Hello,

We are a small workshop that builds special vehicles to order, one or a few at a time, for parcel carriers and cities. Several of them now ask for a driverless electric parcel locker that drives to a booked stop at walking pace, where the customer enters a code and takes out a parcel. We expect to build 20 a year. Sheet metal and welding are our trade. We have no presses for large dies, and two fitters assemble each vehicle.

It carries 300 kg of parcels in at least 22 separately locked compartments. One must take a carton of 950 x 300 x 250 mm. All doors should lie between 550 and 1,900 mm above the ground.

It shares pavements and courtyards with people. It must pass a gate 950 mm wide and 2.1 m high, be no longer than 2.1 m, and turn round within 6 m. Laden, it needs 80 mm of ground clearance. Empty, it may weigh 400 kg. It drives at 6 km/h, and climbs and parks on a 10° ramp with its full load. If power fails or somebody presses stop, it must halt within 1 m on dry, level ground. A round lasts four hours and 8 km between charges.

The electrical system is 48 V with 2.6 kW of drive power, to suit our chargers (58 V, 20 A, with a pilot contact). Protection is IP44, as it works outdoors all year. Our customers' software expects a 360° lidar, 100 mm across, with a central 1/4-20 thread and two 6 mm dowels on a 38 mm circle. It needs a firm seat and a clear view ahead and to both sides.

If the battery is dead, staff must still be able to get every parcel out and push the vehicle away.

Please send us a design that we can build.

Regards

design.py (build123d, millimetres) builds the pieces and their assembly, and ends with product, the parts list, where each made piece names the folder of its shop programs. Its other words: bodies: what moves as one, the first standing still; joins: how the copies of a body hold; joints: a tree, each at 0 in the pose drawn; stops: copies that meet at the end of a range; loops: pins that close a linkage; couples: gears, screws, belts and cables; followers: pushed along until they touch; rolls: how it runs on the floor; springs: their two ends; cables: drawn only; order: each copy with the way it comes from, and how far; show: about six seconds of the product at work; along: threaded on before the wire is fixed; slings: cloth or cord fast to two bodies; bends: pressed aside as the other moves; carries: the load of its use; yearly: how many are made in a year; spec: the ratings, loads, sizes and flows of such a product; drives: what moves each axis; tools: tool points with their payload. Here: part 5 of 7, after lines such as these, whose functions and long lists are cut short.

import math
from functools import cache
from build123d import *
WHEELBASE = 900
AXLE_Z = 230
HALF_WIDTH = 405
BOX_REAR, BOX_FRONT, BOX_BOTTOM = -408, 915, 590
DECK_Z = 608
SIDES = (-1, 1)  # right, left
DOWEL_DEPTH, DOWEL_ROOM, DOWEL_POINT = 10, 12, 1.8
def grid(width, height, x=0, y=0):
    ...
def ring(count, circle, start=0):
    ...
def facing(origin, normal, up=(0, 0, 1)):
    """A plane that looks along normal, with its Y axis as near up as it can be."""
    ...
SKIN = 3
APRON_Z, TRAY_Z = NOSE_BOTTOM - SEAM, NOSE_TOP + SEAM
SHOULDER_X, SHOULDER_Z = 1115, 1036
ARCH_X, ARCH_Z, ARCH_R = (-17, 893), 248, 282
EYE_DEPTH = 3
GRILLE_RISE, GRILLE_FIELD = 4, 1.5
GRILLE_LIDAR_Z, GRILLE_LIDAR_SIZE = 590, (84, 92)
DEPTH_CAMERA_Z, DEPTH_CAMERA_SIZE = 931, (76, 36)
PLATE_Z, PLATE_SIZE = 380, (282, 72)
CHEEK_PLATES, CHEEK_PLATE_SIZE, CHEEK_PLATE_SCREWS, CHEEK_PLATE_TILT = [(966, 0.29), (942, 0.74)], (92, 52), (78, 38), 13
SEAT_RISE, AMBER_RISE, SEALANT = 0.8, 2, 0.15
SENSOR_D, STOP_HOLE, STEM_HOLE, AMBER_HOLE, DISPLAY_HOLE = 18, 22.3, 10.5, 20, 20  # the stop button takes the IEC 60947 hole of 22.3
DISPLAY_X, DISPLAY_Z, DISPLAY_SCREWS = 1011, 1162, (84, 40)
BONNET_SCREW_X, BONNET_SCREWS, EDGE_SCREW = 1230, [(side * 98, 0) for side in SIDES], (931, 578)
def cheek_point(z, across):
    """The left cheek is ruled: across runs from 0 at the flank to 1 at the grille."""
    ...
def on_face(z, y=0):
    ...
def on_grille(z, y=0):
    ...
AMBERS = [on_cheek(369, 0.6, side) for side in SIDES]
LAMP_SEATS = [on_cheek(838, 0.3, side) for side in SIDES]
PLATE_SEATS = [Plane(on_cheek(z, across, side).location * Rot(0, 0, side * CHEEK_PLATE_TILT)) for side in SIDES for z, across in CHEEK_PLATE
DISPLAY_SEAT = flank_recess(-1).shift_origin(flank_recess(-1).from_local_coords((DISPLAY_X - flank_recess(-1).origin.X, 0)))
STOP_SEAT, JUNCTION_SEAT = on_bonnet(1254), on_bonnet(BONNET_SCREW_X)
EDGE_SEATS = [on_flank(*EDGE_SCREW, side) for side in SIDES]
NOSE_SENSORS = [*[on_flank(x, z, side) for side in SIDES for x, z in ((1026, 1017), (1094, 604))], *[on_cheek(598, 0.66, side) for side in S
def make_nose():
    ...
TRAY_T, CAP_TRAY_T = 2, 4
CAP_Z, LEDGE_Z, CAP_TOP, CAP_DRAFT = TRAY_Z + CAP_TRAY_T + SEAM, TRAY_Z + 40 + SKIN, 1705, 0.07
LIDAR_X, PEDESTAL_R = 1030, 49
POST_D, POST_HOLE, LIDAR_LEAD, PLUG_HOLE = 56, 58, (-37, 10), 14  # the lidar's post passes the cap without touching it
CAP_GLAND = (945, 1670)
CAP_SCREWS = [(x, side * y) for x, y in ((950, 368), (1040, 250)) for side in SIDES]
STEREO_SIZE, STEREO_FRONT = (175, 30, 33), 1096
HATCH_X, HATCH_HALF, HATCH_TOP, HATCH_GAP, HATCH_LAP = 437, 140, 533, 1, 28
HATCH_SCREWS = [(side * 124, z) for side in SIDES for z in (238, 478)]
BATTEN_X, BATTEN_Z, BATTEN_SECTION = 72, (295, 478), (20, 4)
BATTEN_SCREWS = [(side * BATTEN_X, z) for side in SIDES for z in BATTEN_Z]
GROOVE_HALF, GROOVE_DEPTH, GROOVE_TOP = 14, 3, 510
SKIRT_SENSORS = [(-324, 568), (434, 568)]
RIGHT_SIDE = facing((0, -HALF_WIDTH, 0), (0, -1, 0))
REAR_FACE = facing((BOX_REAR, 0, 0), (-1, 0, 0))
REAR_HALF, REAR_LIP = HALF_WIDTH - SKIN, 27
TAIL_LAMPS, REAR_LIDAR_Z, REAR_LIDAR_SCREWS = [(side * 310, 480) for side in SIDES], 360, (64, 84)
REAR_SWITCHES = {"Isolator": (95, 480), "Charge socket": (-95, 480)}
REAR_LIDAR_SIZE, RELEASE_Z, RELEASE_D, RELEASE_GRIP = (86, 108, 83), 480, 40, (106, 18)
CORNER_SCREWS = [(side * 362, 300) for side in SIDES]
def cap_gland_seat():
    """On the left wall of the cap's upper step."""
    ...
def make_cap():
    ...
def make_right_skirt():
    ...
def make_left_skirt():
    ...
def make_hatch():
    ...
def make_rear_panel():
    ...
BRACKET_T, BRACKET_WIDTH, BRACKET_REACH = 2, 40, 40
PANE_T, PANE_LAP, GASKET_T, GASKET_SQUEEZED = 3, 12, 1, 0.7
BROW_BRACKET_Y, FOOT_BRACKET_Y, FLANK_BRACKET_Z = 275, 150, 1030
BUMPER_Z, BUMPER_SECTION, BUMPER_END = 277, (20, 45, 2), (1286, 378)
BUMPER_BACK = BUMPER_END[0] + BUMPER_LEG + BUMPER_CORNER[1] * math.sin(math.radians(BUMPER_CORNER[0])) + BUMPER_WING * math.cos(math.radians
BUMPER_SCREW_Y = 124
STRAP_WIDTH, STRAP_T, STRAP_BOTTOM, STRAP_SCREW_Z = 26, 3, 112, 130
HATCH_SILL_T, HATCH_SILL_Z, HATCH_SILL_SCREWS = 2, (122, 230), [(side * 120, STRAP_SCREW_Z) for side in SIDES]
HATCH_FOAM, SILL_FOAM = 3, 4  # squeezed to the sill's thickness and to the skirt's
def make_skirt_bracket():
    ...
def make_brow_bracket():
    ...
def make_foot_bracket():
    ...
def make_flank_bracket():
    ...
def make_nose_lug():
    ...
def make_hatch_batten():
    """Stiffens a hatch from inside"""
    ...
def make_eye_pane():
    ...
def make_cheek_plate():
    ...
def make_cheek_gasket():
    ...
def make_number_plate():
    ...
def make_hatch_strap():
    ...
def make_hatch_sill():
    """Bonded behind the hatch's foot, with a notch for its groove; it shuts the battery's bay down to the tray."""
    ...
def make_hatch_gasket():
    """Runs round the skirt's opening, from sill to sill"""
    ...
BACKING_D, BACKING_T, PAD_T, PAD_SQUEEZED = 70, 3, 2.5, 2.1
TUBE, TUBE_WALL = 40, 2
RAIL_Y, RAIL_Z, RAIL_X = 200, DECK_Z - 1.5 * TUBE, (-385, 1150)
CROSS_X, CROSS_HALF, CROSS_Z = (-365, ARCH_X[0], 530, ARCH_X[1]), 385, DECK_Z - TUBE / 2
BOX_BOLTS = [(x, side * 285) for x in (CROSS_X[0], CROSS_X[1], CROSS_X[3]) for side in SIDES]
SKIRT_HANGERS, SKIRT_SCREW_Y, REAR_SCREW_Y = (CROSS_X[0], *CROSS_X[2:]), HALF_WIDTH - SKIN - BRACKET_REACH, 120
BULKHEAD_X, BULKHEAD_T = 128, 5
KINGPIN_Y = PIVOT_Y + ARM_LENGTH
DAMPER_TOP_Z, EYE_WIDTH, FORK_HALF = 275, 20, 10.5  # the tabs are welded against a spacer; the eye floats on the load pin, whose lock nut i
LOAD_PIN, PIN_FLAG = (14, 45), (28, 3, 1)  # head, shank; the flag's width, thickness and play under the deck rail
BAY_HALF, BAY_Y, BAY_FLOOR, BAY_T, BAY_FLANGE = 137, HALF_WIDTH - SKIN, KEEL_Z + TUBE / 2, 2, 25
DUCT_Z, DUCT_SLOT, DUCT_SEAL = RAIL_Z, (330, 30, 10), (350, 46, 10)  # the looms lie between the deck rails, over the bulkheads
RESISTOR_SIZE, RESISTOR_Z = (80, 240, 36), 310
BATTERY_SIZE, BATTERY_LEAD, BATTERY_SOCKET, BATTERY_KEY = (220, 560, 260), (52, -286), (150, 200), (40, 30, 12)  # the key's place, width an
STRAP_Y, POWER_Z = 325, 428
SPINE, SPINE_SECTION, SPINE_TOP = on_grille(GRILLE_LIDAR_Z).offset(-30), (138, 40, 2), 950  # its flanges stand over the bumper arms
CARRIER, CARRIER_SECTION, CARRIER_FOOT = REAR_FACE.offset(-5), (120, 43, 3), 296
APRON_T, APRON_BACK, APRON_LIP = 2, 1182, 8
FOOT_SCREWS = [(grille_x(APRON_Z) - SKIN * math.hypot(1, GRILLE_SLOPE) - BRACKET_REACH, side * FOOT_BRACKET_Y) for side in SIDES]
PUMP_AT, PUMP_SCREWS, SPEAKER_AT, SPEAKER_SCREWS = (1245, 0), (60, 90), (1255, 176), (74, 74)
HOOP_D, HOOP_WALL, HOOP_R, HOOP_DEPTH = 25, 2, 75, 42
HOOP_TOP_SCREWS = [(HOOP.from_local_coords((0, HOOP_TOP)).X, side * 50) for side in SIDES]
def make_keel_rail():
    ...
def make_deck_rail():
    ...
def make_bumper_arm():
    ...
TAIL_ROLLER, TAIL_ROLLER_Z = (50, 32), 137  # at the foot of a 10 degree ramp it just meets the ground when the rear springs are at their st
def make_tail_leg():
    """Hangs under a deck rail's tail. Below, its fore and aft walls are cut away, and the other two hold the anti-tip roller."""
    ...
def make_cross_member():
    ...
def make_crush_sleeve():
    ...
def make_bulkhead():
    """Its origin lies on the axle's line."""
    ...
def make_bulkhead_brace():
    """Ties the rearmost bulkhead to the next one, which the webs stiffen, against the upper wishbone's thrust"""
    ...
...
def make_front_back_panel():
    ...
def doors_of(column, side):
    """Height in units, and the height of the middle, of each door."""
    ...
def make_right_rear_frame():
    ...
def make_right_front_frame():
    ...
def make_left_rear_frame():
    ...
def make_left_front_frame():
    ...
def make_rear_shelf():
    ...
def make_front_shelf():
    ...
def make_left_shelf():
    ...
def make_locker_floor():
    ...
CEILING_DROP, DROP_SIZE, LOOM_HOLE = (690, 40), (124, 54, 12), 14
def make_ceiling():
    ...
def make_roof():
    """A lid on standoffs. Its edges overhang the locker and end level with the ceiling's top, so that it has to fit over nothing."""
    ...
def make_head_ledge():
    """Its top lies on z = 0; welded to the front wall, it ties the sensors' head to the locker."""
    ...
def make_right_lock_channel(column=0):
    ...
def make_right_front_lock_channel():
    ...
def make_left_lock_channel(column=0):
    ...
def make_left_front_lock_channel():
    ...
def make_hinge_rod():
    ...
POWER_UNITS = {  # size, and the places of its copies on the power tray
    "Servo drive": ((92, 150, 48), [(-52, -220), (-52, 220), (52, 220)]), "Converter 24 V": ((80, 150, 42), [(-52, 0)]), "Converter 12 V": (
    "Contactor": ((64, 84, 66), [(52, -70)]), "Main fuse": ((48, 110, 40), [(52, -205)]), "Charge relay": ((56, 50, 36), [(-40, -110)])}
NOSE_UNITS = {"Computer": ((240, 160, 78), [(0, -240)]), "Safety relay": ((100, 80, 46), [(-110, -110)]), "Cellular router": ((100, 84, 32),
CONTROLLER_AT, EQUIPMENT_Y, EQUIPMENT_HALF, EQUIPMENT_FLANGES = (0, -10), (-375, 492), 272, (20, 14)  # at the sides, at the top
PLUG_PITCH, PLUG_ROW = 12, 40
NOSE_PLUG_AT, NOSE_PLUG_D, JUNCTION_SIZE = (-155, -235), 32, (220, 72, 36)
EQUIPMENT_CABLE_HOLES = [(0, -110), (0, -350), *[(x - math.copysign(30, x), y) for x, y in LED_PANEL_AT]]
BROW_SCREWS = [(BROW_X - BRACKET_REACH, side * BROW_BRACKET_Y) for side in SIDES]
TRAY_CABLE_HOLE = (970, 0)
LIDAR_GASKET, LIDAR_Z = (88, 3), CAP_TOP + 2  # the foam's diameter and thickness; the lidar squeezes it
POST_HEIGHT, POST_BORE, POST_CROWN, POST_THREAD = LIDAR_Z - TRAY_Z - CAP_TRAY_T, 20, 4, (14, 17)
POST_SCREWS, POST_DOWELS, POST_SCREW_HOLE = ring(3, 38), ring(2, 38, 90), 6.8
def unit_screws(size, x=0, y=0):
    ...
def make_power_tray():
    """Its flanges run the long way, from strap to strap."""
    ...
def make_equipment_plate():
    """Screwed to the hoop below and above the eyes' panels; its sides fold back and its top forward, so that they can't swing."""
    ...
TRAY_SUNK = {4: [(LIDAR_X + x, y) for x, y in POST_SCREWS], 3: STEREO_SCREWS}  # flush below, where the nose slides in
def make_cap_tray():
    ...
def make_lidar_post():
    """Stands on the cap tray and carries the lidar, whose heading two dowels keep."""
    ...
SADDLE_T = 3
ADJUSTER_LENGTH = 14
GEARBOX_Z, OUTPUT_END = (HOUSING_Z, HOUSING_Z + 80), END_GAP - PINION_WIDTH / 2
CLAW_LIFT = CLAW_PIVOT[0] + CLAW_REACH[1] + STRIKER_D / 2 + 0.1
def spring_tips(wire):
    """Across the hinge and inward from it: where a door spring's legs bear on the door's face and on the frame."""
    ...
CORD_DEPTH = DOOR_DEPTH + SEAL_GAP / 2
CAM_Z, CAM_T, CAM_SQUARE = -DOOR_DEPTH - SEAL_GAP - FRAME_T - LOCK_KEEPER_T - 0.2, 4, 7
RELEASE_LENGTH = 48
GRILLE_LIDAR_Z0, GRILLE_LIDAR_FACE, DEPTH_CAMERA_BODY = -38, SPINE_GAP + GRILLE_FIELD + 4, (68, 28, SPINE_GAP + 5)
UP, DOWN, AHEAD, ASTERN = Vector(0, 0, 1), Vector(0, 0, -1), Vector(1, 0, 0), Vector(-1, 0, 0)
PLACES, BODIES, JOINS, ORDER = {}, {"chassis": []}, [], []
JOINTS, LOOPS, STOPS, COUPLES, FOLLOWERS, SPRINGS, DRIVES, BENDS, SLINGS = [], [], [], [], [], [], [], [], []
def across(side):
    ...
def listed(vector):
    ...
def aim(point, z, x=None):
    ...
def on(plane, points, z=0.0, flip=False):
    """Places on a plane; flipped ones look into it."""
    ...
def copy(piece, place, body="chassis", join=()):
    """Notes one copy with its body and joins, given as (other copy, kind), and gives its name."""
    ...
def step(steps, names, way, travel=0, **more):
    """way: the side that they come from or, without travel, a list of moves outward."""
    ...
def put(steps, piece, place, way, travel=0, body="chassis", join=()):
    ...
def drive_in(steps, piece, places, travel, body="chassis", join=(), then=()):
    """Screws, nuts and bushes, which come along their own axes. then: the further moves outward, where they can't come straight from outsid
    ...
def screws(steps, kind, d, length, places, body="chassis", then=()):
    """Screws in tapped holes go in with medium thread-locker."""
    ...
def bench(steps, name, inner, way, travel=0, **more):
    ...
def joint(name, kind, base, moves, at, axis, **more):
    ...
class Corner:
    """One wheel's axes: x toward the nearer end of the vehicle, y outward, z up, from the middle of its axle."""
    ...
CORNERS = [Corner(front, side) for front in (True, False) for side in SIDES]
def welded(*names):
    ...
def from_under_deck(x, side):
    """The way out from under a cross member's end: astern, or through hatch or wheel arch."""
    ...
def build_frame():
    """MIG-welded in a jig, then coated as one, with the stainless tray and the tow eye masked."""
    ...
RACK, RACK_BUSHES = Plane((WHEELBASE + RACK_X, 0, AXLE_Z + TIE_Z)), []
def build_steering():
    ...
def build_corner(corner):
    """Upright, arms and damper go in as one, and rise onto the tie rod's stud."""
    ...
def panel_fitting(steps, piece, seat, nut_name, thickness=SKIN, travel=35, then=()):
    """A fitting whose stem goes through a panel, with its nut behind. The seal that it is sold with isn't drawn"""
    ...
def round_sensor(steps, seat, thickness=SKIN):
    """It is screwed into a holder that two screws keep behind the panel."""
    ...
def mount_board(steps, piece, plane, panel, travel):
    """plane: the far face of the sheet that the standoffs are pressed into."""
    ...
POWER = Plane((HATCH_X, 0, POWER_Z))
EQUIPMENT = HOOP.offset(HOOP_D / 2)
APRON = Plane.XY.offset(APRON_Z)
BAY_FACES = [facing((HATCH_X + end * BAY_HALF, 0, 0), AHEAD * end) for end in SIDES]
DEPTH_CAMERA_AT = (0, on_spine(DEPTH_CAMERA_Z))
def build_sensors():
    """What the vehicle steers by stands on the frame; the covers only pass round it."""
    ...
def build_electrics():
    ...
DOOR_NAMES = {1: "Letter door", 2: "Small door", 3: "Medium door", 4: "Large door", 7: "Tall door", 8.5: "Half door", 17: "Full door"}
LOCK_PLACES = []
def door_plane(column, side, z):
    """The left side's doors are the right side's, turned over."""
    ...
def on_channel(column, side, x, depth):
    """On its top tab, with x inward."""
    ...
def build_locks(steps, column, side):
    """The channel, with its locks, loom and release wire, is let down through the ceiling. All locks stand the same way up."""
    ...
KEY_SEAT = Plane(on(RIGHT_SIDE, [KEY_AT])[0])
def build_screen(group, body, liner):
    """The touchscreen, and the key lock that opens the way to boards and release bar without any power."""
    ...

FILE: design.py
def build_doors(steps, column, side, locks, frame, wall):
    hinge, out, cords = Vector(WALL_X[column] + HINGE_X, side * HINGE_Y, 0), across(side), []
    for k, (units, z) in enumerate(doors_of(column, side)):
        body, group, plane = f"{'left' if side > 0 else 'right'} door {column + 1}.{k + 1}", [], door_plane(column, side, z)
        name, latch = DOOR_NAMES[units] if k in locks else "Screen door", plane.location * Pos(STRIKER_X - DOOR_START, -latch_z(units), DOOR_DEPTH)
        shim, t = ("Hinge shim", HINGE_SHIM) if k else ("Hinge washer", HINGE_WASHER)
        put(steps, shim, Pos(hinge + UP * (z - door_height(units) / 2 - HINGE_FLANGE - t)), out, 40)
        leaf, plates = put(group, name, plane.location, UP, 10, body), []
        if k in locks:
            plates.append(put(group, "Striker plate", latch * Pos(0, 0, -INNER_T - STRIKER_PLATE[2]), -out, 20, body, welded(leaf)))
        if units >= CORD_FROM_UNITS:
            plates.append(put(group, "Cord plate", plane.location * Pos(0, side * (door_height(units) / 2 - CORD_DROP), DOOR_DEPTH - INNER_T - ANCHOR_T), -out, 20, body, welded(leaf)))
        liner = put(group, f"{name} liner", plane.location, -out, 25, body, welded(leaf, *plates))
        drive_in(group, "Hinge bush", [aim(hinge + UP * z + way * door_height(units) / 2, way) for way in (UP, DOWN)], 8, body, [(leaf, "press")])
        put(group, f"{DOOR_NAMES[units]} seal", plane.location, -out, 10, body, [(liner, "glue")])
        # Without a cord, the open stop is the door's face on the boxed mullion, short of the next column's doors as they swing: mullion, lug, bush and flange bear 220 N at the door's edge
        swing = CORD_SWING if units >= CORD_FROM_UNITS else round(2 * math.degrees(math.atan((HINGE_INSET + HINGE_GAP) / HINGE_INSET)), 1)
        if k in locks:
            lock, case, claw, seat = locks[k]
            striker, = drive_in(group, "Striker", [latch], 12, body)
            screws(group, "Button", 4, 8, on(Plane(latch), STRIKER_SCREWS, STRIKER_FOOT[2]), body)
            FOLLOWERS.append({"joint": lock, "between": [claw, striker], "toward": 1})
            piece, (_, wire, _) = next((piece, size) for piece, size in DOOR_SPRINGS.items() if units <= size[0])
            coil = Plane(hinge + UP * z, x_dir=AHEAD, z_dir=DOWN * side)
            spring = put(group, piece, coil.location, -out, 30, body)
            on_door, on_frame = (listed(coil.from_local_coords((x, y, end * (DOOR_SPRINGS[piece][2] - 1) * wire / 2))) for end, (x, y) in zip(SIDES, spring_tips(wire)))
            SPRINGS.append({"copy": spring, "from": [body, on_door], "to": ["chassis", on_frame]})
            bench(steps, body, group, out, 70, aside={claw: listed(DOWN * CLAW_LIFT)})  # the claw stands open while its door is hung
            joint(body, "hinge", "chassis", body, hinge + UP * z, UP * -side, range=[0, swing], holds_by=[claw, striker])
            STOPS.append({"joint": body, "at": 0, "between": [striker, case]})
        else:
            barrel, plug = build_screen(group, body, liner)
            bumper, = drive_in(group, "Door bumper", [latch], 10, body, [(liner, "glue")])
            bench(steps, body, group, out, 70)
            way_in = [-out * 16, Vector(*CEILING_DROP, KEY_AT[1]) - KEY_SEAT.from_local_coords((0, 0, CAM_Z - 16)), UP * 300]
            cam = put(steps, "Lock cam", KEY_SEAT.location, way_in, body="key lock")
            put(steps, "Button screw M5x10", on(KEY_SEAT, [(0, 0)], CAM_Z - CAM_T, flip=True)[0], way_in, body="key lock")
            joint(body, "hinge", "chassis", body, hinge + UP * z, UP * -side, range=[0, swing], after={"key lock": 90}, holds_by=[cam, "Lock keeper-1"])
            joint("key lock", "hinge", body, "key lock", KEY_SEAT.origin, out, range=[0, 90], holds_by=[barrel, plug])
            STOPS.extend([{"joint": body, "at": 0, "between": [bumper, frame]}, *[{"joint": "key lock", "at": at, "between": [plug, barrel]} for at in (0, 90)]])
        if units >= CORD_FROM_UNITS:
            cords.append((body, aim((WALL_X[column], side * (HALF_WIDTH - CORD_DEPTH), z + door_height(units) / 2 - CORD_DROP), across(-1), AHEAD)))
        else:
            STOPS.append({"joint": body, "at": swing, "between": [leaf, wall]})
    put(steps, "Hinge shim", Pos(hinge + UP * (CEILING_Z - HINGE_PLAY - HINGE_SHIM)), out, 40)
    put(steps, "Hinge rod", Pos(hinge + UP * (VOID_Z + ROD_OVER)), UP, ROD_LENGTH + 5)
    drive_in(steps, "Lock nut M8", [aim(hinge + UP * DECK_Z, DOWN, AHEAD), aim(hinge + UP * VOID_Z, UP, AHEAD)], 25)
    for body, place in cords:
        cord = copy("Left check cord" if side > 0 else "Right check cord", place)
        steps.append({"put": [cord], "in_place": "threaded"})
        SLINGS.append([cord, "chassis", body])


ROOF = Plane.XY.offset(ROOF_Z + SHEET_T)


def build_locker():
    """Walls, shelves and frames are TIG-stitched and spot-welded in a fixture, with a bar through the hinge holes, then coated as one; the seams are sealed."""
    steps, frames, rows = [], {}, {}
    floor = put(steps, "Locker floor", Pos(0, 0, DECK_Z), UP, 10)
    drive_in(steps, "Clinch nut M10", on(Plane.XY, BOX_BOLTS, FLOOR_Z), 10, join=[(floor, "press")])
    walls = [put(steps, "Rear wall", aim((WALL_X[0], 0, 0), AHEAD, across(1)), ASTERN, 40, join=welded(floor))]
    for column, x in enumerate(WALL_X):
        prefix = "Front " if column == 2 else "Rear "
        back = put(steps, prefix + "back panel", aim((x, BACK_Y, 0), across(-1), AHEAD), UP, 40, join=welded(floor, walls[-1]))
        shelves = []
        for side in SIDES:
            row = rows[column, side] = [put(steps, "Left shelf" if side > 0 else prefix + "shelf", Pos(x, side * SHELF_Y, z + units * UNIT / 2 + SHELF_RISE), AHEAD, 460, join=welded(back, walls[-1])) for units, z in doors_of(column, side)[:-1]]
            frames[column, side] = put(steps, f"{'Left' if side > 0 else 'Right'} {prefix.lower()}frame", aim((x, side * SHELF_Y + FRAME_T * (side > 0), 0), across(-1), AHEAD), across(side), 40, join=welded(floor, walls[-1], *row))
            shelves += [*row, frames[column, side]]
        strip = put(steps, "Mullion strip", facing((x + STRIP_X + STRIP_T / 2, -SHELF_Y - FRAME_T, 0), ASTERN).location, across(-1), 40, join=welded(frames[column, -1]))
        walls.append(put(steps, "Front wall" if column == 2 else "Divider", aim((x + COLUMN_WIDTHS[column] + WALL_T, 0, 0), AHEAD, across(1)), AHEAD, 40, join=welded(floor, back, strip, *shelves)))
    keeper = RIGHT_SIDE.offset(SHELF_Y - HALF_WIDTH)
    put(steps, "Lock keeper", keeper.offset(-LOCK_KEEPER_T).location, UP, 300, join=welded(frames[2, -1], rows[2, -1][-1]))
    ceiling = put(steps, "Ceiling", Pos(0, 0, CEILING_Z), UP, 30, join=welded(*walls, *frames.values()))
    for (column, side), frame in frames.items():
        for (units, z), above in zip(doors_of(column, side), [*rows[column, side], ceiling]):
            if units >= CORD_FROM_UNITS:
                top = CEILING_Z if above == ceiling else z + units * UNIT / 2 + SHELF_RISE - SHEET_T
                places = [facing((WALL_X[column] + CORD_X[0] + end * (GUSSET_GAP + ANCHOR_T) / 2, side * SHELF_Y, top), ASTERN * side).location for end in SIDES]
                step(steps, [copy("Cord gusset", place, join=welded(frame, above)) for place in places], [DOWN * 60, across(side) * 180])
    put(steps, "Head ledge", Pos(BOX_FRONT, 0, TRAY_Z), AHEAD, 20, join=welded(walls[-1]))
    drive_in(steps, "Standoff M5x14", on(Plane.XY, ROOF_SCREWS, CEILING_Z), 20, join=[(ceiling, "press")])
    drive_in(steps, "Edge grommet", on(Plane.XY, [CEILING_DROP], CEILING_Z), 20, join=[(ceiling, "snap")])
    for x, z in LOCK_BOARDS:
        mount_board(steps, "Lock board", facing((x, BACK_Y + SHEET_T, z), across(-1)), back, BACK_Y + HALF_WIDTH + 10)
    service, out_of_service = Plane((*RELEASE_BAR_AT, VOID_Z)), [DOWN * 40, across(-1) * 330]
    drive_in(steps, "Release bar", [service.location], RELEASE_HANDLE[2] + 5)
    screws(steps, "Button", 5, 10, on(service, unit_screws(RELEASE_BAR_SIZE), -SHEET_T, flip=True), then=out_of_service)
    panel_fitting(steps, "Tamper contact", Plane((*ROOF_CONTACT, VOID_Z)), "Panel nut M12", SHEET_T, then=out_of_service)
    panel_fitting(steps, "Tamper contact", Plane(on(keeper, [DOOR_CONTACT])[0]), "Panel nut M12", LOCK_KEEPER_T, then=[UP * 60, across(-1) * 120])
    panel_fitting(steps, "Locker plug", facing((BOX_FRONT, *LEAD_HOLE), AHEAD), "Panel nut M20", WALL_T, 120, [across(-1) * 330])
    for column in range(len(WALL_X)):
        for side in SIDES:
            build_doors(steps, column, side, build_locks(steps, column, side), frames[column, side], walls[column + 1])
    lid = []
    roof = put(lid, "Roof", Pos(0, 0, ROOF_Z), UP, 10)
    put(lid, "Roof seal", Pos(0, 0, (VOID_Z + ROOF_Z) / 2), DOWN, 20, join=[(roof, "glue")])
    drive_in(lid, "Contact magnet", on(ROOF, [ROOF_CONTACT], -SHEET_T, flip=True), 15, join=[(roof, "glue")])
    for name, x in ROOF_FITTINGS.items():
        seat = Pos(x, 0, ROOF.origin.Z)
        step(lid, [copy(part, seat) for part in ((name, "Beacon lens") if name == "Beacon" else (name,))], UP, 15)
        drive_in(lid, "Panel nut M12", on(ROOF, [(x, 0)], -SHEET_T, flip=True), 15)
    put(lid, "Roof duct", ROOF.location, UP, 10, join=[(roof, "glue")])
    bench(steps, "roof", lid, UP, 30)
    drive_in(steps, "Sealing washer M5", on(ROOF, ROOF_SCREWS), 5)
    screws(steps, "Security", 5, 12, on(ROOF, ROOF_SCREWS, 1.5))
    bench(ORDER, "locker", steps, UP, 40)
    for x, y in BOX_BOLTS:  # those over the wheels come in under the liners
        screws(ORDER, "Cap", 10, 50, on(Plane.XY, [(x, y)], DECK_Z - TUBE, flip=True), then=[across(math.copysign(160, y))] * (x in ARCH_X))


def build_head():
    """Tray, stereo camera, cap and lidar are one unit, screwed to the hoop and to the locker; it stays in place when the nose comes off."""
    steps, under, top, crown = [], Plane.XY.offset(TRAY_Z), Plane.XY.offset(TRAY_Z + CAP_TRAY_T), Plane((LIDAR_X, 0, LIDAR_Z))
    tray = put(steps, "Cap tray", under.location, UP, 10)
    drive_in(steps, "Standoff M4x40", on(under, CAP_SCREWS), 45, join=[(tray, "press")])
    drive_in(steps, "Clinch nut M6", on(top, HOOP_TOP_SCREWS + LEDGE_SCREWS), 8, join=[(tray, "press")])
    drive_in(steps, "Tray grommet", on(under, [TRAY_CABLE_HOLE]), 10, join=[(tray, "snap")])
    put(steps, "Stereo camera", Pos(STEREO_FRONT, 0, top.origin.Z), UP, 10)
    screws(steps, "Sunk", 3, 10, on(under, TRAY_SUNK[3], flip=True))
    post = put(steps, "Lidar post", Pos(LIDAR_X, 0, top.origin.Z), UP, 10)
    screws(steps, "Sunk", 4, 16, on(under, TRAY_SUNK[4], flip=True))
    drive_in(steps, "Dowel 6x16", on(crown, POST_DOWELS, -DOWEL_DEPTH), 15, join=[(post, "press")])
    group = []
    cap = put(group, "Cap", Location(), UP, 10)
    panel_fitting(group, "Cable gland M12", cap_gland_seat(), "Gland nut M12", travel=15)
    bench(steps, "cap", group, UP, 140)
    screws(steps, "Button", 4, 10, on(Plane.XY, CAP_SCREWS, LEDGE_Z))
    put(steps, "Lidar gasket", Pos(LIDAR_X, 0, LIDAR_Z - LIDAR_GASKET[1]), UP, 20)
    step(steps, [copy(part, crown.location) for part in ("Lidar base", "Lidar", "Lidar lid")], UP, 15)
    drive_in(steps, "Lidar screw", on(crown, [(0, 0)], -POST_CROWN, flip=True), POST_HEIGHT + 25)
    bench(ORDER, "head", steps, [UP * 8, AHEAD * 10, UP * 140])  # in under the roof's edge
    drive_in(ORDER, "Saddle washer", [aim((x, y, TRAY_Z - HOOP_D), DOWN, across(1)) for x, y in HOOP_TOP_SCREWS], 10)
    screws(ORDER, "Button", 6, 40, on(under, HOOP_TOP_SCREWS, -HOOP_D - SADDLE_T, flip=True))
    screws(ORDER, "Button", 6, 12, on(under, LEDGE_SCREWS, -LEDGE_T, flip=True))
    return cap


def build_nose(cap):
    steps, eyes = [], on_face(SHOULDER_Z).offset(-EYE_DEPTH - SKIN - PANE_T / 2)
    nose = put(steps, "Nose", Location(), UP, 10)
    bonded = [(nose, "glue")]  # methacrylate adhesive on the brackets, polyurethane on panes and rims
    for side in SIDES:
        put(steps, "Eye pane", eyes.location * Rot(0, 180 * (side < 0), 0), -eyes.z_dir, 30, join=bonded)
        for name, x, z, way, y in (("Foot bracket", FOOT_SCREWS[0][0], APRON_Z, UP, FOOT_BRACKET_Y), ("Brow bracket", BROW_SCREWS[0][0], TRAY_Z, DOWN, BROW_BRACKET_Y)):
            group = []
            bracket = put(group, name, aim((x + BRACKET_REACH, side * y, z), way, AHEAD), UP, 10, join=bonded)
            drive_in(group, "Clinch nut M6", [aim(Vector(x, side * y, z) + way * BRACKET_T, way)], 8, join=[(bracket, "press")])
            bench(steps, bracket, group, ASTERN, 40)
        group, root = [], Vector(BOX_FRONT, side * FLANK_PIN_Y, FLANK_BRACKET_Z)
        bracket = put(group, "Flank bracket", aim(root + across(side) * BRACKET_REACH, AHEAD, across(side)), UP, 10, join=bonded)
        put(group, "Stud M6x16", aim(root + AHEAD * BRACKET_T, ASTERN), AHEAD, 20, join=[(bracket, "press")])
        bench(steps, bracket, group, across(-side), 40)
    for seat in NOSE_SENSORS:
        round_sensor(steps, seat.offset(SEALANT), SKIN + 2 * SEALANT)
    for seat in AMBERS:
        panel_fitting(steps, "Amber lamp", seat.offset(AMBER_RISE), "Panel nut M20")
    for seat in LAMP_SEATS:
        place = aim(seat.origin, seat.z_dir, AHEAD - seat.z_dir * seat.z_dir.X)
        step(steps, [copy("Headlamp", place), copy("Headlamp lens", place)], seat.z_dir, 30)
        drive_in(steps, "Lamp pad", on(seat, [(0, 0)], PAD_T - PAD_SQUEEZED - SKIN, flip=True), 20)
        drive_in(steps, "Lamp backing", on(seat, [(0, 0)], -SKIN - PAD_SQUEEZED, flip=True), 20)
        drive_in(steps, "Thin nut M10", on(seat, [(0, 0)], -SKIN - PAD_SQUEEZED - BACKING_T, flip=True), 20)
    for seat in PLATE_SEATS:
        drive_in(steps, "Corner radar", on(seat, [(0, 0)], SEAT_RISE - SKIN, flip=True), 15)
        drive_in(steps, "Cheek gasket", on(seat, [(0, 0)], SEAT_RISE), 15)
        drive_in(steps, "Cheek plate", on(seat, [(0, 0)], SEAT_RISE + GASKET_SQUEEZED), 15)
        screws(steps, "Button", 4, 12, on(seat, grid(*CHEEK_PLATE_SCREWS), SEAT_RISE + GASKET_SQUEEZED + PANE_T))
    step(steps, [copy("Stop button collar", STOP_SEAT.location), copy("Stop button", STOP_SEAT.location)], STOP_SEAT.z_dir, 40)
    drive_in(steps, "Panel nut M22", on(STOP_SEAT, [(0, 0)], -SKIN, flip=True), 35)
    drive_in(steps, "Junction box", on(JUNCTION_SEAT, [(0, 0)], -SKIN, flip=True), 20)
    screws(steps, "Button", 5, 12, on(JUNCTION_SEAT, BONNET_SCREWS))
    drive_in(steps, "Flank display", [DISPLAY_SEAT.location], 25)
    screws(steps, "Button", 4, 16, on(DISPLAY_SEAT, grid(*DISPLAY_SCREWS), 6))
    drive_in(steps, "Lock nut M4", on(DISPLAY_SEAT, grid(*DISPLAY_SCREWS), -SKIN, flip=True), 12)
    drive_in(steps, "Lidar rim", [on_grille(GRILLE_LIDAR_Z).offset(GRILLE_FIELD).location], 10, join=bonded)
    drive_in(steps, "Camera rim", [on_grille(DEPTH_CAMERA_Z).location], 10, join=bonded)
    drive_in(steps, "Number plate", [on_grille(PLATE_Z).location], 10, join=bonded)
    bench(ORDER, "nose", steps, AHEAD, 520)
    screws(ORDER, "Button", 6, 12, on(APRON, FOOT_SCREWS, -APRON_T, flip=True))
    screws(ORDER, "Button", 5, 12, [seat.location for seat in EDGE_SEATS])
    drive_in(ORDER, "Button screw M6x12", on(Plane.XY, BROW_SCREWS, TRAY_Z + CAP_TRAY_T), 120)
    drive_in(ORDER, "Cap plug", on(Plane.XY, BROW_SCREWS, CAP_TOP), 10, join=[(cap, "snap")])

def build_covers():
    under = DECK_Z - TUBE - BRACKET_T
    for side in SIDES:
        out, steps = across(side), []
        skirt = put(steps, "Left skirt" if side > 0 else "Right skirt", Location(), UP, 10)
        step(steps, [copy("Skirt bracket", aim((x, side * REAR_HALF, under), UP, out), join=[(skirt, "glue")]) for x in SKIRT_HANGERS], -out, 20)
        put(steps, "Skirt bracket", aim((BOX_REAR + SKIN, side * REAR_HALF, CORNER_SCREWS[0][1]), AHEAD, out), -out, 20, join=[(skirt, "glue")])
        for x, z in SKIRT_SENSORS:
            round_sensor(steps, facing((x, side * HALF_WIDTH, z), out))
        bench(ORDER, skirt, steps, out, 80)
        for x in SKIRT_HANGERS:
            screws(ORDER, "Button", 6, 12, on(Plane.XY, [(x, side * SKIRT_SCREW_Y)], under, flip=True), then=from_under_deck(x, side))
        land = facing((HATCH_X, side * HALF_WIDTH, 0), out)
        put(ORDER, "Sill gasket", land.offset(-SKIN).location, out, 20, join=[("Battery tray-1", "glue")])
        face, steps = land.offset(HATCH_SILL_T + SKIN), []
        hatch = put(steps, "Hatch", face.location, out, 10)
        put(steps, "Hatch sill", land.location, -out, 20, join=[(hatch, "glue")])
        put(steps, "Hatch gasket", land.offset(HATCH_SILL_T - HATCH_FOAM).location, -out, 20, join=[(hatch, "glue")])
        put(steps, "Hatch strap", face.offset(-GROOVE_DEPTH).location, out, 20, join=[(hatch, "glue")])
        step(steps, [copy("Hatch batten", place) for place in on(face, [(end * BATTEN_X, 0) for end in SIDES], -SKIN - BATTEN_SECTION[1])], -out, 20)
        screws(steps, "Button", 4, 8, on(face, BATTEN_SCREWS))
        bench(ORDER, hatch, steps, out, 30)
        screws(ORDER, "Button", 5, 16, on(face, HATCH_SCREWS))
        screws(ORDER, "Button", 5, 12, on(land, HATCH_SILL_SCREWS, HATCH_SILL_T))
        screws(ORDER, "Button", 6, 16, on(face, [(0, STRAP_SCREW_Z)], STRAP_T - GROOVE_DEPTH))
    steps = []
    panel = put(steps, "Rear panel", Location(), UP, 10)
    step(steps, [copy("Skirt bracket", aim((BOX_REAR + SKIN, side * REAR_SCREW_Y, under), UP, ASTERN), join=[(panel, "glue")]) for side in SIDES], AHEAD, 20)
    for place in on(REAR_FACE, TAIL_LAMPS):
        panel_fitting(steps, "Tail lamp", Plane(place), "Panel nut M20")
    panel_fitting(steps, "Charge socket", Plane(on(REAR_FACE, [REAR_SWITCHES["Charge socket"]])[0]), "Panel nut M22")
    seat, = on(REAR_FACE, [REAR_SWITCHES["Isolator"]])
    put(steps, "Isolator", seat, AHEAD, 35)
    drive_in(steps, "Panel nut M22", [seat], 30)
    bench(ORDER, panel, steps, ASTERN, 140)
    screws(ORDER, "Button", 6, 12, on(Plane.XY, [(CROSS_X[0], side * REAR_SCREW_Y) for side in SIDES], under, flip=True))
    screws(ORDER, "Button", 6, 16, on(REAR_FACE, CORNER_SCREWS))
    drive_in(ORDER, "Lock nut M6", on(REAR_FACE, CORNER_SCREWS, -SKIN - BRACKET_T, flip=True), 16)
    steps, back = [], facing((BUMPER_BACK, 0, BUMPER_Z), ASTERN)
    bumper = put(steps, "Bumper", Pos(0, 0, BUMPER_Z), UP, 10)
    drive_in(steps, "Bumper plug", [aim((BUMPER_END[0], side * BUMPER_END[1], BUMPER_Z), ASTERN, across(1)) for side in SIDES], 20, join=[(bumper, "press")])
    drive_in(steps, "Rivet nut M6", on(back, [(side * BUMPER_SCREW_Y, 0) for side in SIDES]), 20, join=[(bumper, "press")])
    bench(ORDER, bumper, steps, AHEAD, 130)
    screws(ORDER, "Cap", 6, 16, on(back, [(side * BUMPER_SCREW_Y, 0) for side in SIDES], BULKHEAD_T))


def build_wheels():
    for side in SIDES:
        out, axle = across(side), Vector(CROSS_X[0], side * RAIL_Y, TAIL_ROLLER_Z)
        put(ORDER, "Tail roller", aim(axle, out, AHEAD), DOWN, 60)
        drive_in(ORDER, "Cap screw M8x50", [aim(axle + out * TUBE / 2, out, AHEAD)], 54)
        drive_in(ORDER, "Lock nut M8", [aim(axle - out * TUBE / 2, -out, AHEAD)], 16)
    for corner in CORNERS:
        wheel = corner.body("wheel")
        step(ORDER, [copy("Wheel", corner.spokes.location, wheel), copy("Tyre", corner.hub.location, wheel)], corner.out, 130)
        screws(ORDER, "Cap", 8, 45, on(corner.spokes, WHEEL_BOLTS, WHEEL_PAD[1] - 6), wheel)


build_frame()
build_steering()
for each in CORNERS:
    build_corner(each)
build_sensors()
build_electrics()
build_locker()
build_nose(build_head())
build_covers()
build_wheels()

# ---------------------------------------------------------------- cables and hoses
# They are tied to rails, cross members and hoop every 200, and end in keyed plugs or banjos; ties and plugs aren't drawn
CABLES = []
PLUG_TOP = BOARD_T + 6
CONTROLLER_PLUGS = {name: ((k - 5) * PLUG_PITCH, row * PLUG_ROW) for row, names in (
    (1, ("right sensors", "display", "right radars", "right headlamp", "right amber", "face sensor", "locker", "left amber", "left headlamp", "left radars", "left sensors")),
    (-1, ("right wheel", "right skirt", "right tail", "pump", "relay", "computer", "12 V", "drives", "left tail", "left skirt", "left wheel"))) for k, name in enumerate(names)}
LOCK_BOARD_PLUGS = {"bus in": (68, -20), "bus out": (68, 0), "beacon": (68, 20), "loom 1": (-50, PLUG_ROW), "loom 2": (-5, PLUG_ROW), "loom 3": (40, PLUG_ROW)}


def cable(d, *stations, finish="black rubber", bend=0):
    """Straight runs through the stations, with bends of 3.3 d unless told otherwise. A station is a point of the chassis or (body, point); (None, point) hangs free between two bodies."""
    bodies, points = zip(*[(s[0], Vector(s[1])) if isinstance(s, tuple) and len(s) == 2 else ("chassis", Vector(s)) for s in stations])
    ways = [(b - a).normalized() for a, b in zip(points, points[1:])]
    through = [[bodies[0], listed(points[0]), listed(ways[0])]]
    for body, at, before, after in zip(bodies[1:], points[1:], ways, ways[1:]):
        reach = max((bend or 3.3 * d) * math.tan(math.radians(before.get_angle(after)) / 2), d)
        through += [[body, listed(at - before * reach), listed(before)], [body, listed(at + after * reach), listed(after)]] if body else []
    CABLES.append({"d": d, "finish": finish, "through": through + [[bodies[-1], listed(points[-1]), listed(ways[-1])]]})


def within(plane, *points, body=None):
    return [(body, plane.from_local_coords(p)) if body else plane.from_local_coords(p) for p in points]


def behind(seat, depth, aside=0):
    """Straight out of the back of a fitting."""
    return within(seat, (0, aside, -depth), (0, aside, -depth - 28))


def to_controller(plug, height=50):
    x, y = CONTROLLER_PLUGS[plug]
    return within(EQUIPMENT, *[(CONTROLLER_AT[0] + x, CONTROLLER_AT[1] + y, z) for z in (-height, TRAY_T - BOARD_STANDOFF - PLUG_TOP)])


def to_computer(hole, x, z=28):
    """From behind the plate, through the hole above or below the computer."""
    (_, y), (size, (at,)) = EQUIPMENT_CABLE_HOLES[hole], NOSE_UNITS["Computer"]
    return within(EQUIPMENT, (x, y, -50), (x, y, z), (x, at[1] + math.copysign(size[1] / 2, y - at[1]), z))


LANES = {**REAR_LANES, **FRONT_LANES}
HANDS = dict(zip(SIDES, ("right", "left")))


def duct(x, y, to=BOX_FRONT + 50):
    """Along the duct from x, to the foot of the nose unless told otherwise."""
    return [(x, y, DUCT_Z), (to, y, DUCT_Z)]


def over(start, end, z):
    return [start, (*start[:2], z), (*end[:2], z), end]


def from_bay(lane, start, to, *stations, **more):
    """From a point in the power tray's axes up into a lane, and along it through a bay wall as far as to."""
    y, d = LANES[lane]
    cable(d, POWER.from_local_coords(start), *duct(HATCH_X + start[0], y, to), *stations, **more)


def wire_bay():
    """In the power tray's axes."""
    top = {name: TRAY_T + size[2] for name, (size, _) in POWER_UNITS.items()}
    drive, contactor, fuse, relay = top["Servo drive"], top["Contactor"], top["Main fuse"], top["Charge relay"]
    run = lambda d, *points, **more: cable(d, *within(POWER, *points), **more)
    socket, (x, y) = BAY_FLOOR + BAY_T + BATTERY_SOCKET[1] - POWER_Z, BATTERY_LEAD
    run(10, *over((x - 6, y - 1, socket), (x - 6, -212, fuse), 77), finish="red rubber")
    run(10, *over((x + 6, y - 1, socket), (x + 6, -190, fuse), 77))
    run(5, *over((x, y - 10, socket), (-30, -280, drive), 70))  # the battery's CAN, to the drives' chain
    astern = lambda name, aside: within(REAR_FACE, *[(REAR_SWITCHES[name][0] + aside, REAR_SWITCHES[name][1], -depth) for depth in (85, 45 if name == "Isolator" else 30)])
    lane = LANES["isolator in"][0]
    cable(10, *within(POWER, (34, -150, 12), (7, -118, 12), (7, lane, 12)), *duct(HATCH_X + 7, lane, -240), *astern("Isolator", -5.5), finish="red rubber")
    from_bay("isolator out", (34, -70, contactor), -240, *astern("Isolator", 5.5), finish="red rubber")
    run(9, *over((36, -160, fuse), (-24, -122, relay), 76), finish="red rubber")
    y, d = LANES["charge"]
    cable(d, *within(POWER, (-54, -96, relay), (-54, -96, 90), (-54, y, 90)), *duct(HATCH_X - 96, y, -240), *astern("Charge socket", 0))
    run(4, *over((-44, -128, relay), (-44, -156, drive), 66))  # the plug's pilot, to a drive's input
    run(8, *over((52, -172, fuse), (62, -102, contactor), 99))  # minus
    run(4, *over((70, -178, fuse), (76, -90, contactor), 84), finish="red rubber")  # switched plus, back to the converters' fuse
    for start, end in (((28, -100), (-35, -166)), ((28, -40), (-35, 166)), ((52, -40), (52, 166))):
        for aside, colour in ((0, "red rubber"), (7, "black rubber")):
            run(5.5, *over((start[0] + aside, start[1], contactor), (end[0] + aside, end[1], drive), 92), finish=colour)
    run(5, *over((66, -160, fuse), (-52, -50, top["Converter 24 V"]), 78))
    run(5, *over((72, -166, fuse), (72, 30, top["Converter 12 V"]), 84))
    for d, aside in ((4, 0), (6, -10)):  # CAN and safe stop go from drive to drive
        run(d, *over((aside - 52, -175, drive), (aside - 52, 175, drive), 74))
        run(d, *over((-24, 200 - aside, drive), (24, 200 - aside, drive), 72))
    for side, hand in HANDS.items():
        corner, end = Corner(False, side), SHIELD_Z - COVER_LENGTH
        upright, at = corner.body("upright"), lambda *point: (upright, corner.motor.from_local_coords(point))
        from_bay(f"{hand} motor", (-80, side * 152, drive), 240, (228, side * 118, 390), (None, (222, side * 126, AXLE_Z + 70)), at(DRIVE_D / 2 + 95, 0, GLAND_Z), at(GLAND_SEAT + 20, 0, GLAND_Z), finish="orange rubber")
        from_bay(f"{hand} encoder", (-92, side * 150, drive), 60, (40, side * 14, 430), (None, (24, side * 14, 350)), (upright, corner.at(0, 14, 0)), at(0, 0, end - 20))
        x = RELEASE_AT[0]
        cable(5, *within(CARRIER, (-side * 6, RELEASE_Z, -RELEASE_LENGTH)), (-200, side * 20, RELEASE_Z), (-60, side * 20, 440), (None, (x - 24, side * 20, 340)), (upright, corner.at(-x, 20, 0)), at(*RELEASE_AT, end - ADJUSTER_LENGTH))
    for lane, face, start in (("rear resistor", BAY_FACES[0], (-76, 160, drive)), ("front resistor", BAY_FACES[1], (-16, -160, drive))):
        head = face.from_local_coords((0, RESISTOR_Z + RESISTOR_SIZE[1] / 2, RESISTOR_SIZE[2] / 2))
        from_bay(lane, start, face.origin.X + face.z_dir.X * 40, head + UP * 50, head)
    from_bay("steering motor", (87, 150, drive), 840, (840, 30, 420), RACK.from_local_coords((840 - RACK.origin.X, 30, GEARBOX_Z[1])), finish="orange rubber")
    from_bay("steering encoder", (70, 155, drive), 900, *within(RACK, (PINION_X, 0, 450 - RACK.origin.Z), (PINION_X, 0, GEARBOX_Z[1] + 18)))
    nose, to_relay = BOX_FRONT + 50, lambda x, y, z: within(EQUIPMENT, (x, y, -90), (x, y, z), (-60, y, z))
    from_bay("24 V", (-52, -16, top["Converter 24 V"]), nose, *to_computer(1, -12))
    from_bay("12 V", (52, 20, top["Converter 12 V"]), nose, *to_controller("12 V"))
    from_bay("pump", (40, 44, top["Converter 12 V"]), 1130, (1130, 44, 345), (PUMP_AT[0] - 40, 44, 345))
    from_bay("drives", (34, 150, drive), nose, *to_controller("drives"))
    from_bay("safe stop", (20, 158, drive), nose, *to_relay(-10, -104, 38))
    from_bay("contactor", (66, -70, contactor), nose, *to_relay(-10, -118, 26))
    y, d = LANES["release"]
    cable(d, *within(CARRIER, (0, RELEASE_Z + 7, -RELEASE_LENGTH), (0, RELEASE_Z + 7, -RELEASE_LENGTH - 18), (90, RELEASE_Z + 20, -76)), *duct(-280, y), *to_relay(-1, -114, 44))
    for corner in CORNERS:
        lane, head = f"{HANDS[corner.side]} load", FORK_HALF + BULKHEAD_T + LOAD_PIN[0]
        way = [corner.at(x, y, DAMPER_TOP_Z) for x, y in ((head + 26, abs(LANES[lane][0])), (head + 26, RAIL_Y), (head, RAIL_Y))]
        from_bay(lane, (-12 if corner.front else -66, corner.side * 149, drive), way[0].X, *way)


def wire_chassis():
    for corner in CORNERS:
        upright, hand = corner.body("upright"), HANDS[corner.side]
        port = lambda x, y, z: (upright, corner.at(x, KINGPIN_Y + y, z))
        foot, y, lane = corner.at(-85, 0, 0).X, corner.side * (9 + 12 * corner.front), corner.side * 172 if corner.front else LANES[f"{hand} hose"][0]
        cable(6, port(-27, UPRIGHT_Z[1] + CALIPER_PLATE_T, 100), port(-27, 26, 100), port(-62, 16, 116), (None, corner.at(-95, 250, 190)), (foot, lane, 470), *duct(foot, lane), (1090, y, DUCT_Z), (1110, y, 345), (PUMP_AT[0] - 40, y, 345))
        if corner.front:
            lane = corner.side * 138
            cable(4, port(0, UPRIGHT_Z[0] - HUB_CAP_T - 14, 0), port(0, -80, 0), (None, corner.at(-30, 150, -10)), (WHEELBASE - 30, lane, 400), *duct(WHEELBASE - 30, lane), *to_controller(f"{hand} wheel"))
    for side, hand in HANDS.items():
        (rear, z), (middle, _), stem = *SKIRT_SENSORS, side * (HALF_WIDTH - 22)
        inward = lambda x, lane: [(x, stem, z), (x, side * 330, z), (x, side * 260, z + 20), (x, side * 170, z + 20), (x, lane, DUCT_Z)]
        chain, skirt, tail = (LANES[f"{hand} {name}"][0] for name in ("sensors", "skirt", "tail"))
        cable(4, *inward(rear, chain), *inward(middle - 4, chain)[::-1])
        cable(4, *inward(middle + 4, skirt)[:-1], *duct(middle + 4, skirt), *to_controller(f"{hand} skirt"))
        y, z = TAIL_LAMPS[1]
        cable(4, (BOX_REAR + 18, side * y, z), (-335, side * y, z), (-335, side * 160, z), *duct(-300, tail), *to_controller(f"{hand} tail"))  # ahead of the tail's leg
    cable(5, *within(CARRIER, (0, REAR_LIDAR_Z, 0), (0, REAR_LIDAR_Z, -60)), *duct(-300, LANES["lidar"][0]), *to_computer(1, 0))


def to_junction(y, row):
    """Up into the underside of the box that gathers all of the nose's leads."""
    return within(JUNCTION_SEAT, *[(y, 24 + 22 * row, -SKIN - JUNCTION_SIZE[2] - drop) for drop in (36, 0)])


def wire_nose():
    """Only one loom leaves the nose, with a loop that lets it stand 520 ahead while it is unplugged."""
    for k, side in enumerate(SIDES):
        round_plate = lambda z: [(cheek_point(z, 0).X + 8, side * (EQUIPMENT_HALF + 20), z)]
        chain = [*NOSE_SENSORS[2 * k:2 * k + 2], NOSE_SENSORS[4 + k]]
        cable(4, *behind(chain[0], 22, 4), *round_plate(940), *to_junction(side * 100, 1))
        for first, second in zip(chain, chain[1:]):
            cable(4, *behind(first, 22, -4), *behind(second, 22, 4)[::-1])
        outer, inner = PLATE_SEATS[2 * k:2 * k + 2]
        cable(4, *behind(inner, 20), *behind(outer, 20, -8)[::-1])
        cable(4, *behind(outer, 20, 8), *to_junction(side * 88, 1))
        cable(4, *behind(LAMP_SEATS[k], 16), *to_junction(side * 76, 1))
        cable(4, *behind(AMBERS[k], 18 - AMBER_RISE), (1230, side * 190, 700), *to_junction(side * 88, 0))
        x, y = EQUIPMENT_CABLE_HOLES[2 + k]
        cable(5, *within(EQUIPMENT, (x, y, TRAY_T), (x, y, -80), (side * 12, -40, -80)), *[p + EQUIPMENT.y_dir * 6 for p in to_computer(0, side * 12, 40)[:2]], *to_computer(0, side * 12, 40)[2:])
    cable(4, *behind(NOSE_SENSORS[4], 22, -4), *within(NOSE_SENSORS[6], (-110, 0, -16), (-SENSOR_D / 2, 0, -16)))
    cable(4, *behind(DISPLAY_SEAT, 16), (1050, -300, 1000), (1135, -285, 950), *to_junction(-64, 1))
    cable(4, *within(NOSE_SENSORS[7], (0, -SENSOR_D / 2, -16), (0, -390, -16)), *to_junction(0, 1))
    cable(5, *behind(STOP_SEAT, 34), *to_junction(0, 0))
    x, y = NOSE_PLUG_AT
    cable(12, *to_junction(-104, 0)[::-1], (1262, -130, 800), (1285, -150, 470), (1180, -165, 470), (1235, x, 800), EQUIPMENT.from_local_coords((x, y, TRAY_T + 45)))
    leads = [*[f"{hand} {name}" for hand in HANDS.values() for name in ("sensors", "radars", "headlamp", "amber")], "display", "face sensor"]
    for lead, (u, v) in zip(leads, ring(len(leads), 20)):
        cable(4, *within(EQUIPMENT, (x + u, y + v, -14), (x + u, y + v, -60)), *to_controller(lead, 60))
    cable(5, *within(EQUIPMENT, (x, y, -14), (x, y, -44), (4, -106, -44), (4, -106, 12), (-60, -106, 12)))  # the stop button's two channels
    for start, x in ((behind(SPINE, -GRILLE_LIDAR_Z0), 40), (within(APRON, (*SPEAKER_AT, 46), (*SPEAKER_AT, 120)), 90)):
        cable(5, *start, *within(EQUIPMENT, (x, -370, 45), (x, -320, 45)))
    cable(4, *behind(Plane(on(SPINE, [DEPTH_CAMERA_AT])[0]), 0), *within(EQUIPMENT, (30, -130, 62), (30, -160, 62)))
    cable(5, *within(EQUIPMENT, (38, -160, 18), (38, -80, 18), (60, -80, 18)))
    cable(5, *within(EQUIPMENT, (-90, -160, 68), (-90, -135, 68), (-90, -135, 48)))
    cable(4, *to_controller("computer", 46)[::-1], *within(EQUIPMENT, (0, -122, -46), (0, -122, 14), (0, -160, 14)))
    cable(4, *to_controller("relay", 46)[::-1], *within(EQUIPMENT, (-4, -96, -46), (-4, -96, 18), (-60, -96, 18)))
    cable(5, (PUMP_AT[0] - 40, -44, 345), (1140, -44, 345), (1070, -44, 640), *to_controller("pump", 66))
    cable(7, (BOX_FRONT + 28, *LEAD_HOLE), (BOX_FRONT + 60, *LEAD_HOLE), (BOX_FRONT + 60, 40, 1200), *to_controller("locker", 60))
    to_router = lambda y, z: within(EQUIPMENT, (60, -60, -110), (12, y, -70), (12, y, z), (60, y, z))
    cable(5, (BOX_FRONT + 28, LEAD_HOLE[0] + 8, LEAD_HOLE[1] + 4), (BOX_FRONT + 72, LEAD_HOLE[0] + 8, LEAD_HOLE[1] + 4), *to_router(-119, 20))
    (x, y), lead, gland = TRAY_CABLE_HOLE, LIDAR_X + LIDAR_LEAD[0], cap_gland_seat()
    cable(5, (lead, 0, LIDAR_Z), (lead, 0, CAP_TOP - 30), (x - 6, y, CAP_Z + 25), (x - 6, y, 1000), *to_computer(1, 12))
    cable(4, (STEREO_FRONT - STEREO_SIZE[2], 70, CAP_Z + 18), (x + 8, 70, CAP_Z + 18), (x + 8, y, CAP_Z + 18), (x + 8, y, 1300), *within(EQUIPMENT, (6, -40, -95)), *to_computer(0, 4, 56))
    roof, outside = ROOF.origin.Z + 6, gland.from_local_coords((0, 0, 34))
    cable(3, (ROOF_DUCT[1], ROOF_DUCT[2], roof), (outside.X, ROOF_DUCT[2], roof), outside, gland.from_local_coords((0, 0, -30)), (x, y + 8, CAP_GLAND[1]), (x, y + 8, 1300), *to_router(-104, 26))


def to_lock_board(board, plug, height=35):
    (x, z), (u, v) = LOCK_BOARDS[board], LOCK_BOARD_PLUGS[plug]
    return [(x + u, BACK_Y + SHEET_T - BOARD_STANDOFF - y, z + v) for y in (height, PLUG_TOP)]


def wire_locker():
    """Under the roof the release sheaths lie low, each with one wide bend, and the leads cross over them."""
    void, high, drop = (VOID_Z + ROOF_Z) / 2, ROOF_Z - 3, CEILING_Z - 30
    for k, (column, side) in enumerate((column, side) for column in range(len(WALL_X)) for side in SIDES):
        x, y, _ = on_channel(column, side, *CHANNEL_CABLE).origin
        locks = [seat for c, s, seat in LOCK_PLACES if (c, s) == (column, side)]
        backs, rear = [seat.from_local_coords((0, 0, LOCK_SIZE[1])) + ASTERN * 8 for seat in locks], -across(side) * 14
        down, lane = (CEILING_DROP[0] - 40 + 14 * k, CEILING_DROP[1] + 8 * side), CEILING_DROP[1] + side * (72 + 14 * column)
        roofward = [(x, y, drop + 6), (x, y, high), (x + 64, y, high), (x + 64, lane, high), (down[0], lane, high), (*down, high), (*down, drop)]
        cable(4, backs[-1] + UP * 4, backs[-1] + rear + UP * 14, backs[-1] + rear / 2 + UP * 44, *roofward, *to_lock_board(k // 3, f"loom {k % 3 + 1}"))
        for lower, upper in zip(backs, backs[1:]):
            cable(4, lower + UP * 4, lower + rear + UP * 16, upper + rear - UP * 16, upper - UP * 4)
        pulley = on_channel(column, side, STRIKER_X, WIRE_DEPTH)
        cable(1.5, locks[0].from_local_coords((0, -4, WIRE_DEPTH)), pulley.origin + DOWN * PULLEY_BODY[3], finish="steel")  # a nipple under each lever draws it up, and leaves the others free
        stop, lane = pulley.from_local_coords((PULLEY_STOP[0], 0, PULLEY_STOP[1])), RELEASE_BAR_AT[1] + side * (column + 0.5) * RELEASE_PITCH
        cable(4, stop, (stop.X, lane, stop.Z), (RELEASE_BAR_AT[0] - RELEASE_BAR_SIZE[0] / 2, lane, stop.Z), bend=SHEATH_BEND)
    for seat in (Plane((*ROOF_CONTACT, VOID_Z)), facing((DOOR_CONTACT[0], -SHELF_Y, DOOR_CONTACT[1]), across(-1))):
        cable(3, *behind(seat, CONTACT_STEM), *to_lock_board(1, "loom 2"))
    inner = (BOX_FRONT - 14, *LEAD_HOLE)
    cable(5, inner, (inner[0] - 40, *LEAD_HOLE), *to_lock_board(1, "bus in"))
    cable(4, *to_lock_board(1, "bus out", 48)[::-1], *to_lock_board(0, "bus in", 48))
    for k, (name, x) in enumerate(ROOF_FITTINGS.items()):
        y = CEILING_DROP[1] + 12 * (1 - k)
        end = to_lock_board(0, "beacon") if name == "Beacon" else [(inner[0] - 50, LEAD_HOLE[0] + 6, LEAD_HOLE[1] + 4 * k - 2), (inner[0], LEAD_HOLE[0] + 6, LEAD_HOLE[1] + 4 * k - 2)]
        cable(3, (x, 6, void), (x, y, high), (CEILING_DROP[0] - 50, y, high), (CEILING_DROP[0] - 50, y, drop - 10 * k), *end)
    door, (x, z) = f"right door 3.{len(RIGHT_DOORS[2])}", BEZEL_AT
    cable(5, *within(RIGHT_SIDE, (x, z, GASKET_SQUEEZED), (x, z, -40), (x + 90, z, -40), body=door), (None, (815, -310, z - 90)), (830, -240, z), (760, -60, z), *to_lock_board(0, "bus out", 60))


wire_bay()
wire_chassis()
wire_nose()
wire_locker()


# ---------------------------------------------------------------- the whole
def copies(piece, shape):
    return [place * shape for place in PLACES[piece]]


if __name__ == "__main__":
    assembly = Compound(children=[
        *copies("Keel rail", make_keel_rail()),  # Keel rail
        *copies("Deck rail", make_deck_rail()),  # Deck rail
        *copies("Cross member", make_cross_member()),  # Cross member
        *copies("Crush sleeve", make_crush_sleeve()),  # Crush sleeve
        *copies("Bumper arm", make_bumper_arm()),  # Bumper arm
        *copies("Bulkhead", make_bulkhead()),  # Bulkhead
        *copies("Bulkhead brace", make_bulkhead_brace()),  # Bulkhead brace
        *copies("Bay wall", make_bay_wall()),  # Bay wall
        *copies("Bay strap", make_bay_strap()),  # Bay strap
        *copies("Damper tab", make_damper_tab()),  # Damper tab
        *copies("Arch liner", make_arch_liner()),  # Arch liner
        *copies("Left front liner", make_left_front_liner()),  # Left front liner
        *copies("Right front liner", make_right_front_liner()),  # Right front liner
        *copies("Liner stay", make_liner_stay()),  # Liner stay
        *copies("Sensor spine", make_sensor_spine()),  # Sensor spine
        *copies("Rear carrier", make_rear_carrier()),  # Rear carrier
        *copies("Nose lug", make_nose_lug()),  # Nose lug
        *copies("Bumper plate", make_bumper_plate()),  # Bumper plate
        *copies("Apron", make_apron()),  # Apron
        *copies("Hoop", make_hoop()),  # Hoop
        *copies("Rear web", make_rear_web()),  # Rear web
        *copies("Front web", make_front_web()),  # Front web
        *copies("Bumper hanger", make_bumper_hanger()),  # Bumper hanger
        *copies("Toe lug", make_toe_lug()),  # Toe lug
        *copies("Toe bar", make_toe_bar()),  # Toe bar
        *copies("Tow eye", make_tow_eye()),  # Tow eye
        *copies("Tail leg", make_tail_leg()),  # Tail leg
        *copies("Battery tray", make_battery_tray()),  # Battery tray
        *copies("Battery guide", make_battery_guide()),  # Battery guide
        *copies("Battery stop", make_battery_stop()),  # Battery stop
        *copies("Wishbone", make_wishbone()),  # Wishbone
        *copies("Upright", make_upright()),  # Upright
        *copies("Caliper plate", make_caliper_plate()),  # Caliper plate
        *copies("Hub", make_hub()),  # Hub
        *copies("Stub axle", make_stub_axle()),  # Stub axle
        *copies("Hub cap", make_hub_cap()),  # Hub cap
        *copies("Brake disc", make_brake_disc()),  # Brake disc
        *copies("Pivot shaft", make_pivot_shaft()),  # Pivot shaft
        *copies("Pivot keeper", make_pivot_keeper()),  # Pivot keeper
        *copies("Coil spring", make_coil_spring()),  # Coil spring
        *copies("Rear coil spring", make_rear_coil_spring()),  # Rear coil spring
        *copies("Rack", make_rack()),  # Rack
        *copies("Pinion", make_pinion()),  # Pinion
        *copies("Rack housing", make_rack_housing()),  # Rack housing
        *copies("Motor housing", make_motor_housing()),  # Motor housing
        *copies("End shield", make_end_shield()),  # End shield
        *copies("Brake cover", make_brake_cover()),  # Brake cover
        *copies("Rotor shaft", make_rotor_shaft()),  # Rotor shaft
        *copies("Locker floor", make_locker_floor()),  # Locker floor
        *copies("Rear wall", make_rear_wall()),  # Rear wall
        *copies("Divider", make_divider()),  # Divider
        *copies("Front wall", make_front_wall()),  # Front wall
        *copies("Ceiling", make_ceiling()),  # Ceiling
        *copies("Roof", make_roof()),  # Roof
        *copies("Left shelf", make_left_shelf()),  # Left shelf
        *copies("Screen door", make_screen_door()),  # Screen door
        *copies("Rear back panel", make_rear_back_panel()),  # Rear back panel
        *copies("Front back panel", make_front_back_panel()),  # Front back panel

        *copies("Rear shelf", make_rear_shelf()),  # Rear shelf
        *copies("Front shelf", make_front_shelf()),  # Front shelf
        *copies("Letter door", make_letter_door()),  # Letter door
        *copies("Small door", make_small_door()),  # Small door
        *copies("Medium door", make_medium_door()),  # Medium door
        *copies("Large door", make_large_door()),  # Large door
        *copies("Tall door", make_tall_door()),  # Tall door
        *copies("Half door", make_half_door()),  # Half door
        *copies("Full door", make_full_door()),  # Full door
        *copies("Letter door liner", make_letter_door_liner()),  # Letter door liner
        *copies("Small door liner", make_small_door_liner()),  # Small door liner
        *copies("Medium door liner", make_medium_door_liner()),  # Medium door liner
        *copies("Large door liner", make_large_door_liner()),  # Large door liner
        *copies("Tall door liner", make_tall_door_liner()),  # Tall door liner
        *copies("Half door liner", make_half_door_liner()),  # Half door liner
        *copies("Full door liner", make_full_door_liner()),  # Full door liner
        *copies("Screen door liner", make_screen_door_liner()),  # Screen door liner
        *copies("Striker plate", make_striker_plate()),  # Striker plate
        *copies("Cord plate", make_cord_plate()),  # Cord plate
        *copies("Cord gusset", make_cord_gusset()),  # Cord gusset
        *copies("Mullion strip", make_mullion_strip()),  # Mullion strip
        *copies("Lock keeper", make_lock_keeper()),  # Lock keeper
        *copies("Right rear frame", make_right_rear_frame()),  # Right rear frame
        *copies("Right front frame", make_right_front_frame()),  # Right front frame
        *copies("Left rear frame", make_left_rear_frame()),  # Left rear frame
        *copies("Left front frame", make_left_front_frame()),  # Left front frame
        *copies("Head ledge", make_head_ledge()),  # Head ledge
        *copies("Right lock channel", make_right_lock_channel()),  # Right lock channel
        *copies("Left lock channel", make_left_lock_channel()),  # Left lock channel
        *copies("Right front lock channel", make_right_front_lock_channel()),  # Right front lock channel
        *copies("Left front lock channel", make_left_front_lock_channel()),  # Left front lock channel
        *copies("Power tray", make_power_tray()),  # Power tray
        *copies("Equipment plate", make_equipment_plate()),  # Equipment plate
        *copies("Skirt bracket", make_skirt_bracket()),  # Skirt bracket
        *copies("Brow bracket", make_brow_bracket()),  # Brow bracket
        *copies("Foot bracket", make_foot_bracket()),  # Foot bracket
        *copies("Flank bracket", make_flank_bracket()),  # Flank bracket
        *copies("Cap tray", make_cap_tray()),  # Cap tray
        *copies("Lidar post", make_lidar_post()),  # Lidar post
        *copies("Hinge rod", make_hinge_rod()),  # Hinge rod
        *copies("Bezel", make_bezel()),  # Bezel
        *copies("Nose", make_nose()),  # Nose
        *copies("Cap", make_cap()),  # Cap
        *copies("Right skirt", make_right_skirt()),  # Right skirt
        *copies("Left skirt", make_left_skirt()),  # Left skirt
        *copies("Hatch", make_hatch()),  # Hatch
        *copies("Rear panel", make_rear_panel()),  # Rear panel
        *copies("Eye pane", make_eye_pane()),  # Eye pane
        *copies("Cheek plate", make_cheek_plate()),  # Cheek plate
        *copies("Cheek gasket", make_cheek_gasket()),  # Cheek gasket
        *copies("Number plate", make_number_plate()),  # Number plate
        *copies("Hatch strap", make_hatch_strap()),  # Hatch strap
        *copies("Hatch batten", make_hatch_batten()),  # Hatch batten
        *copies("Hatch sill", make_hatch_sill()),  # Hatch sill
        *copies("Hatch gasket", make_hatch_gasket()),  # Hatch gasket
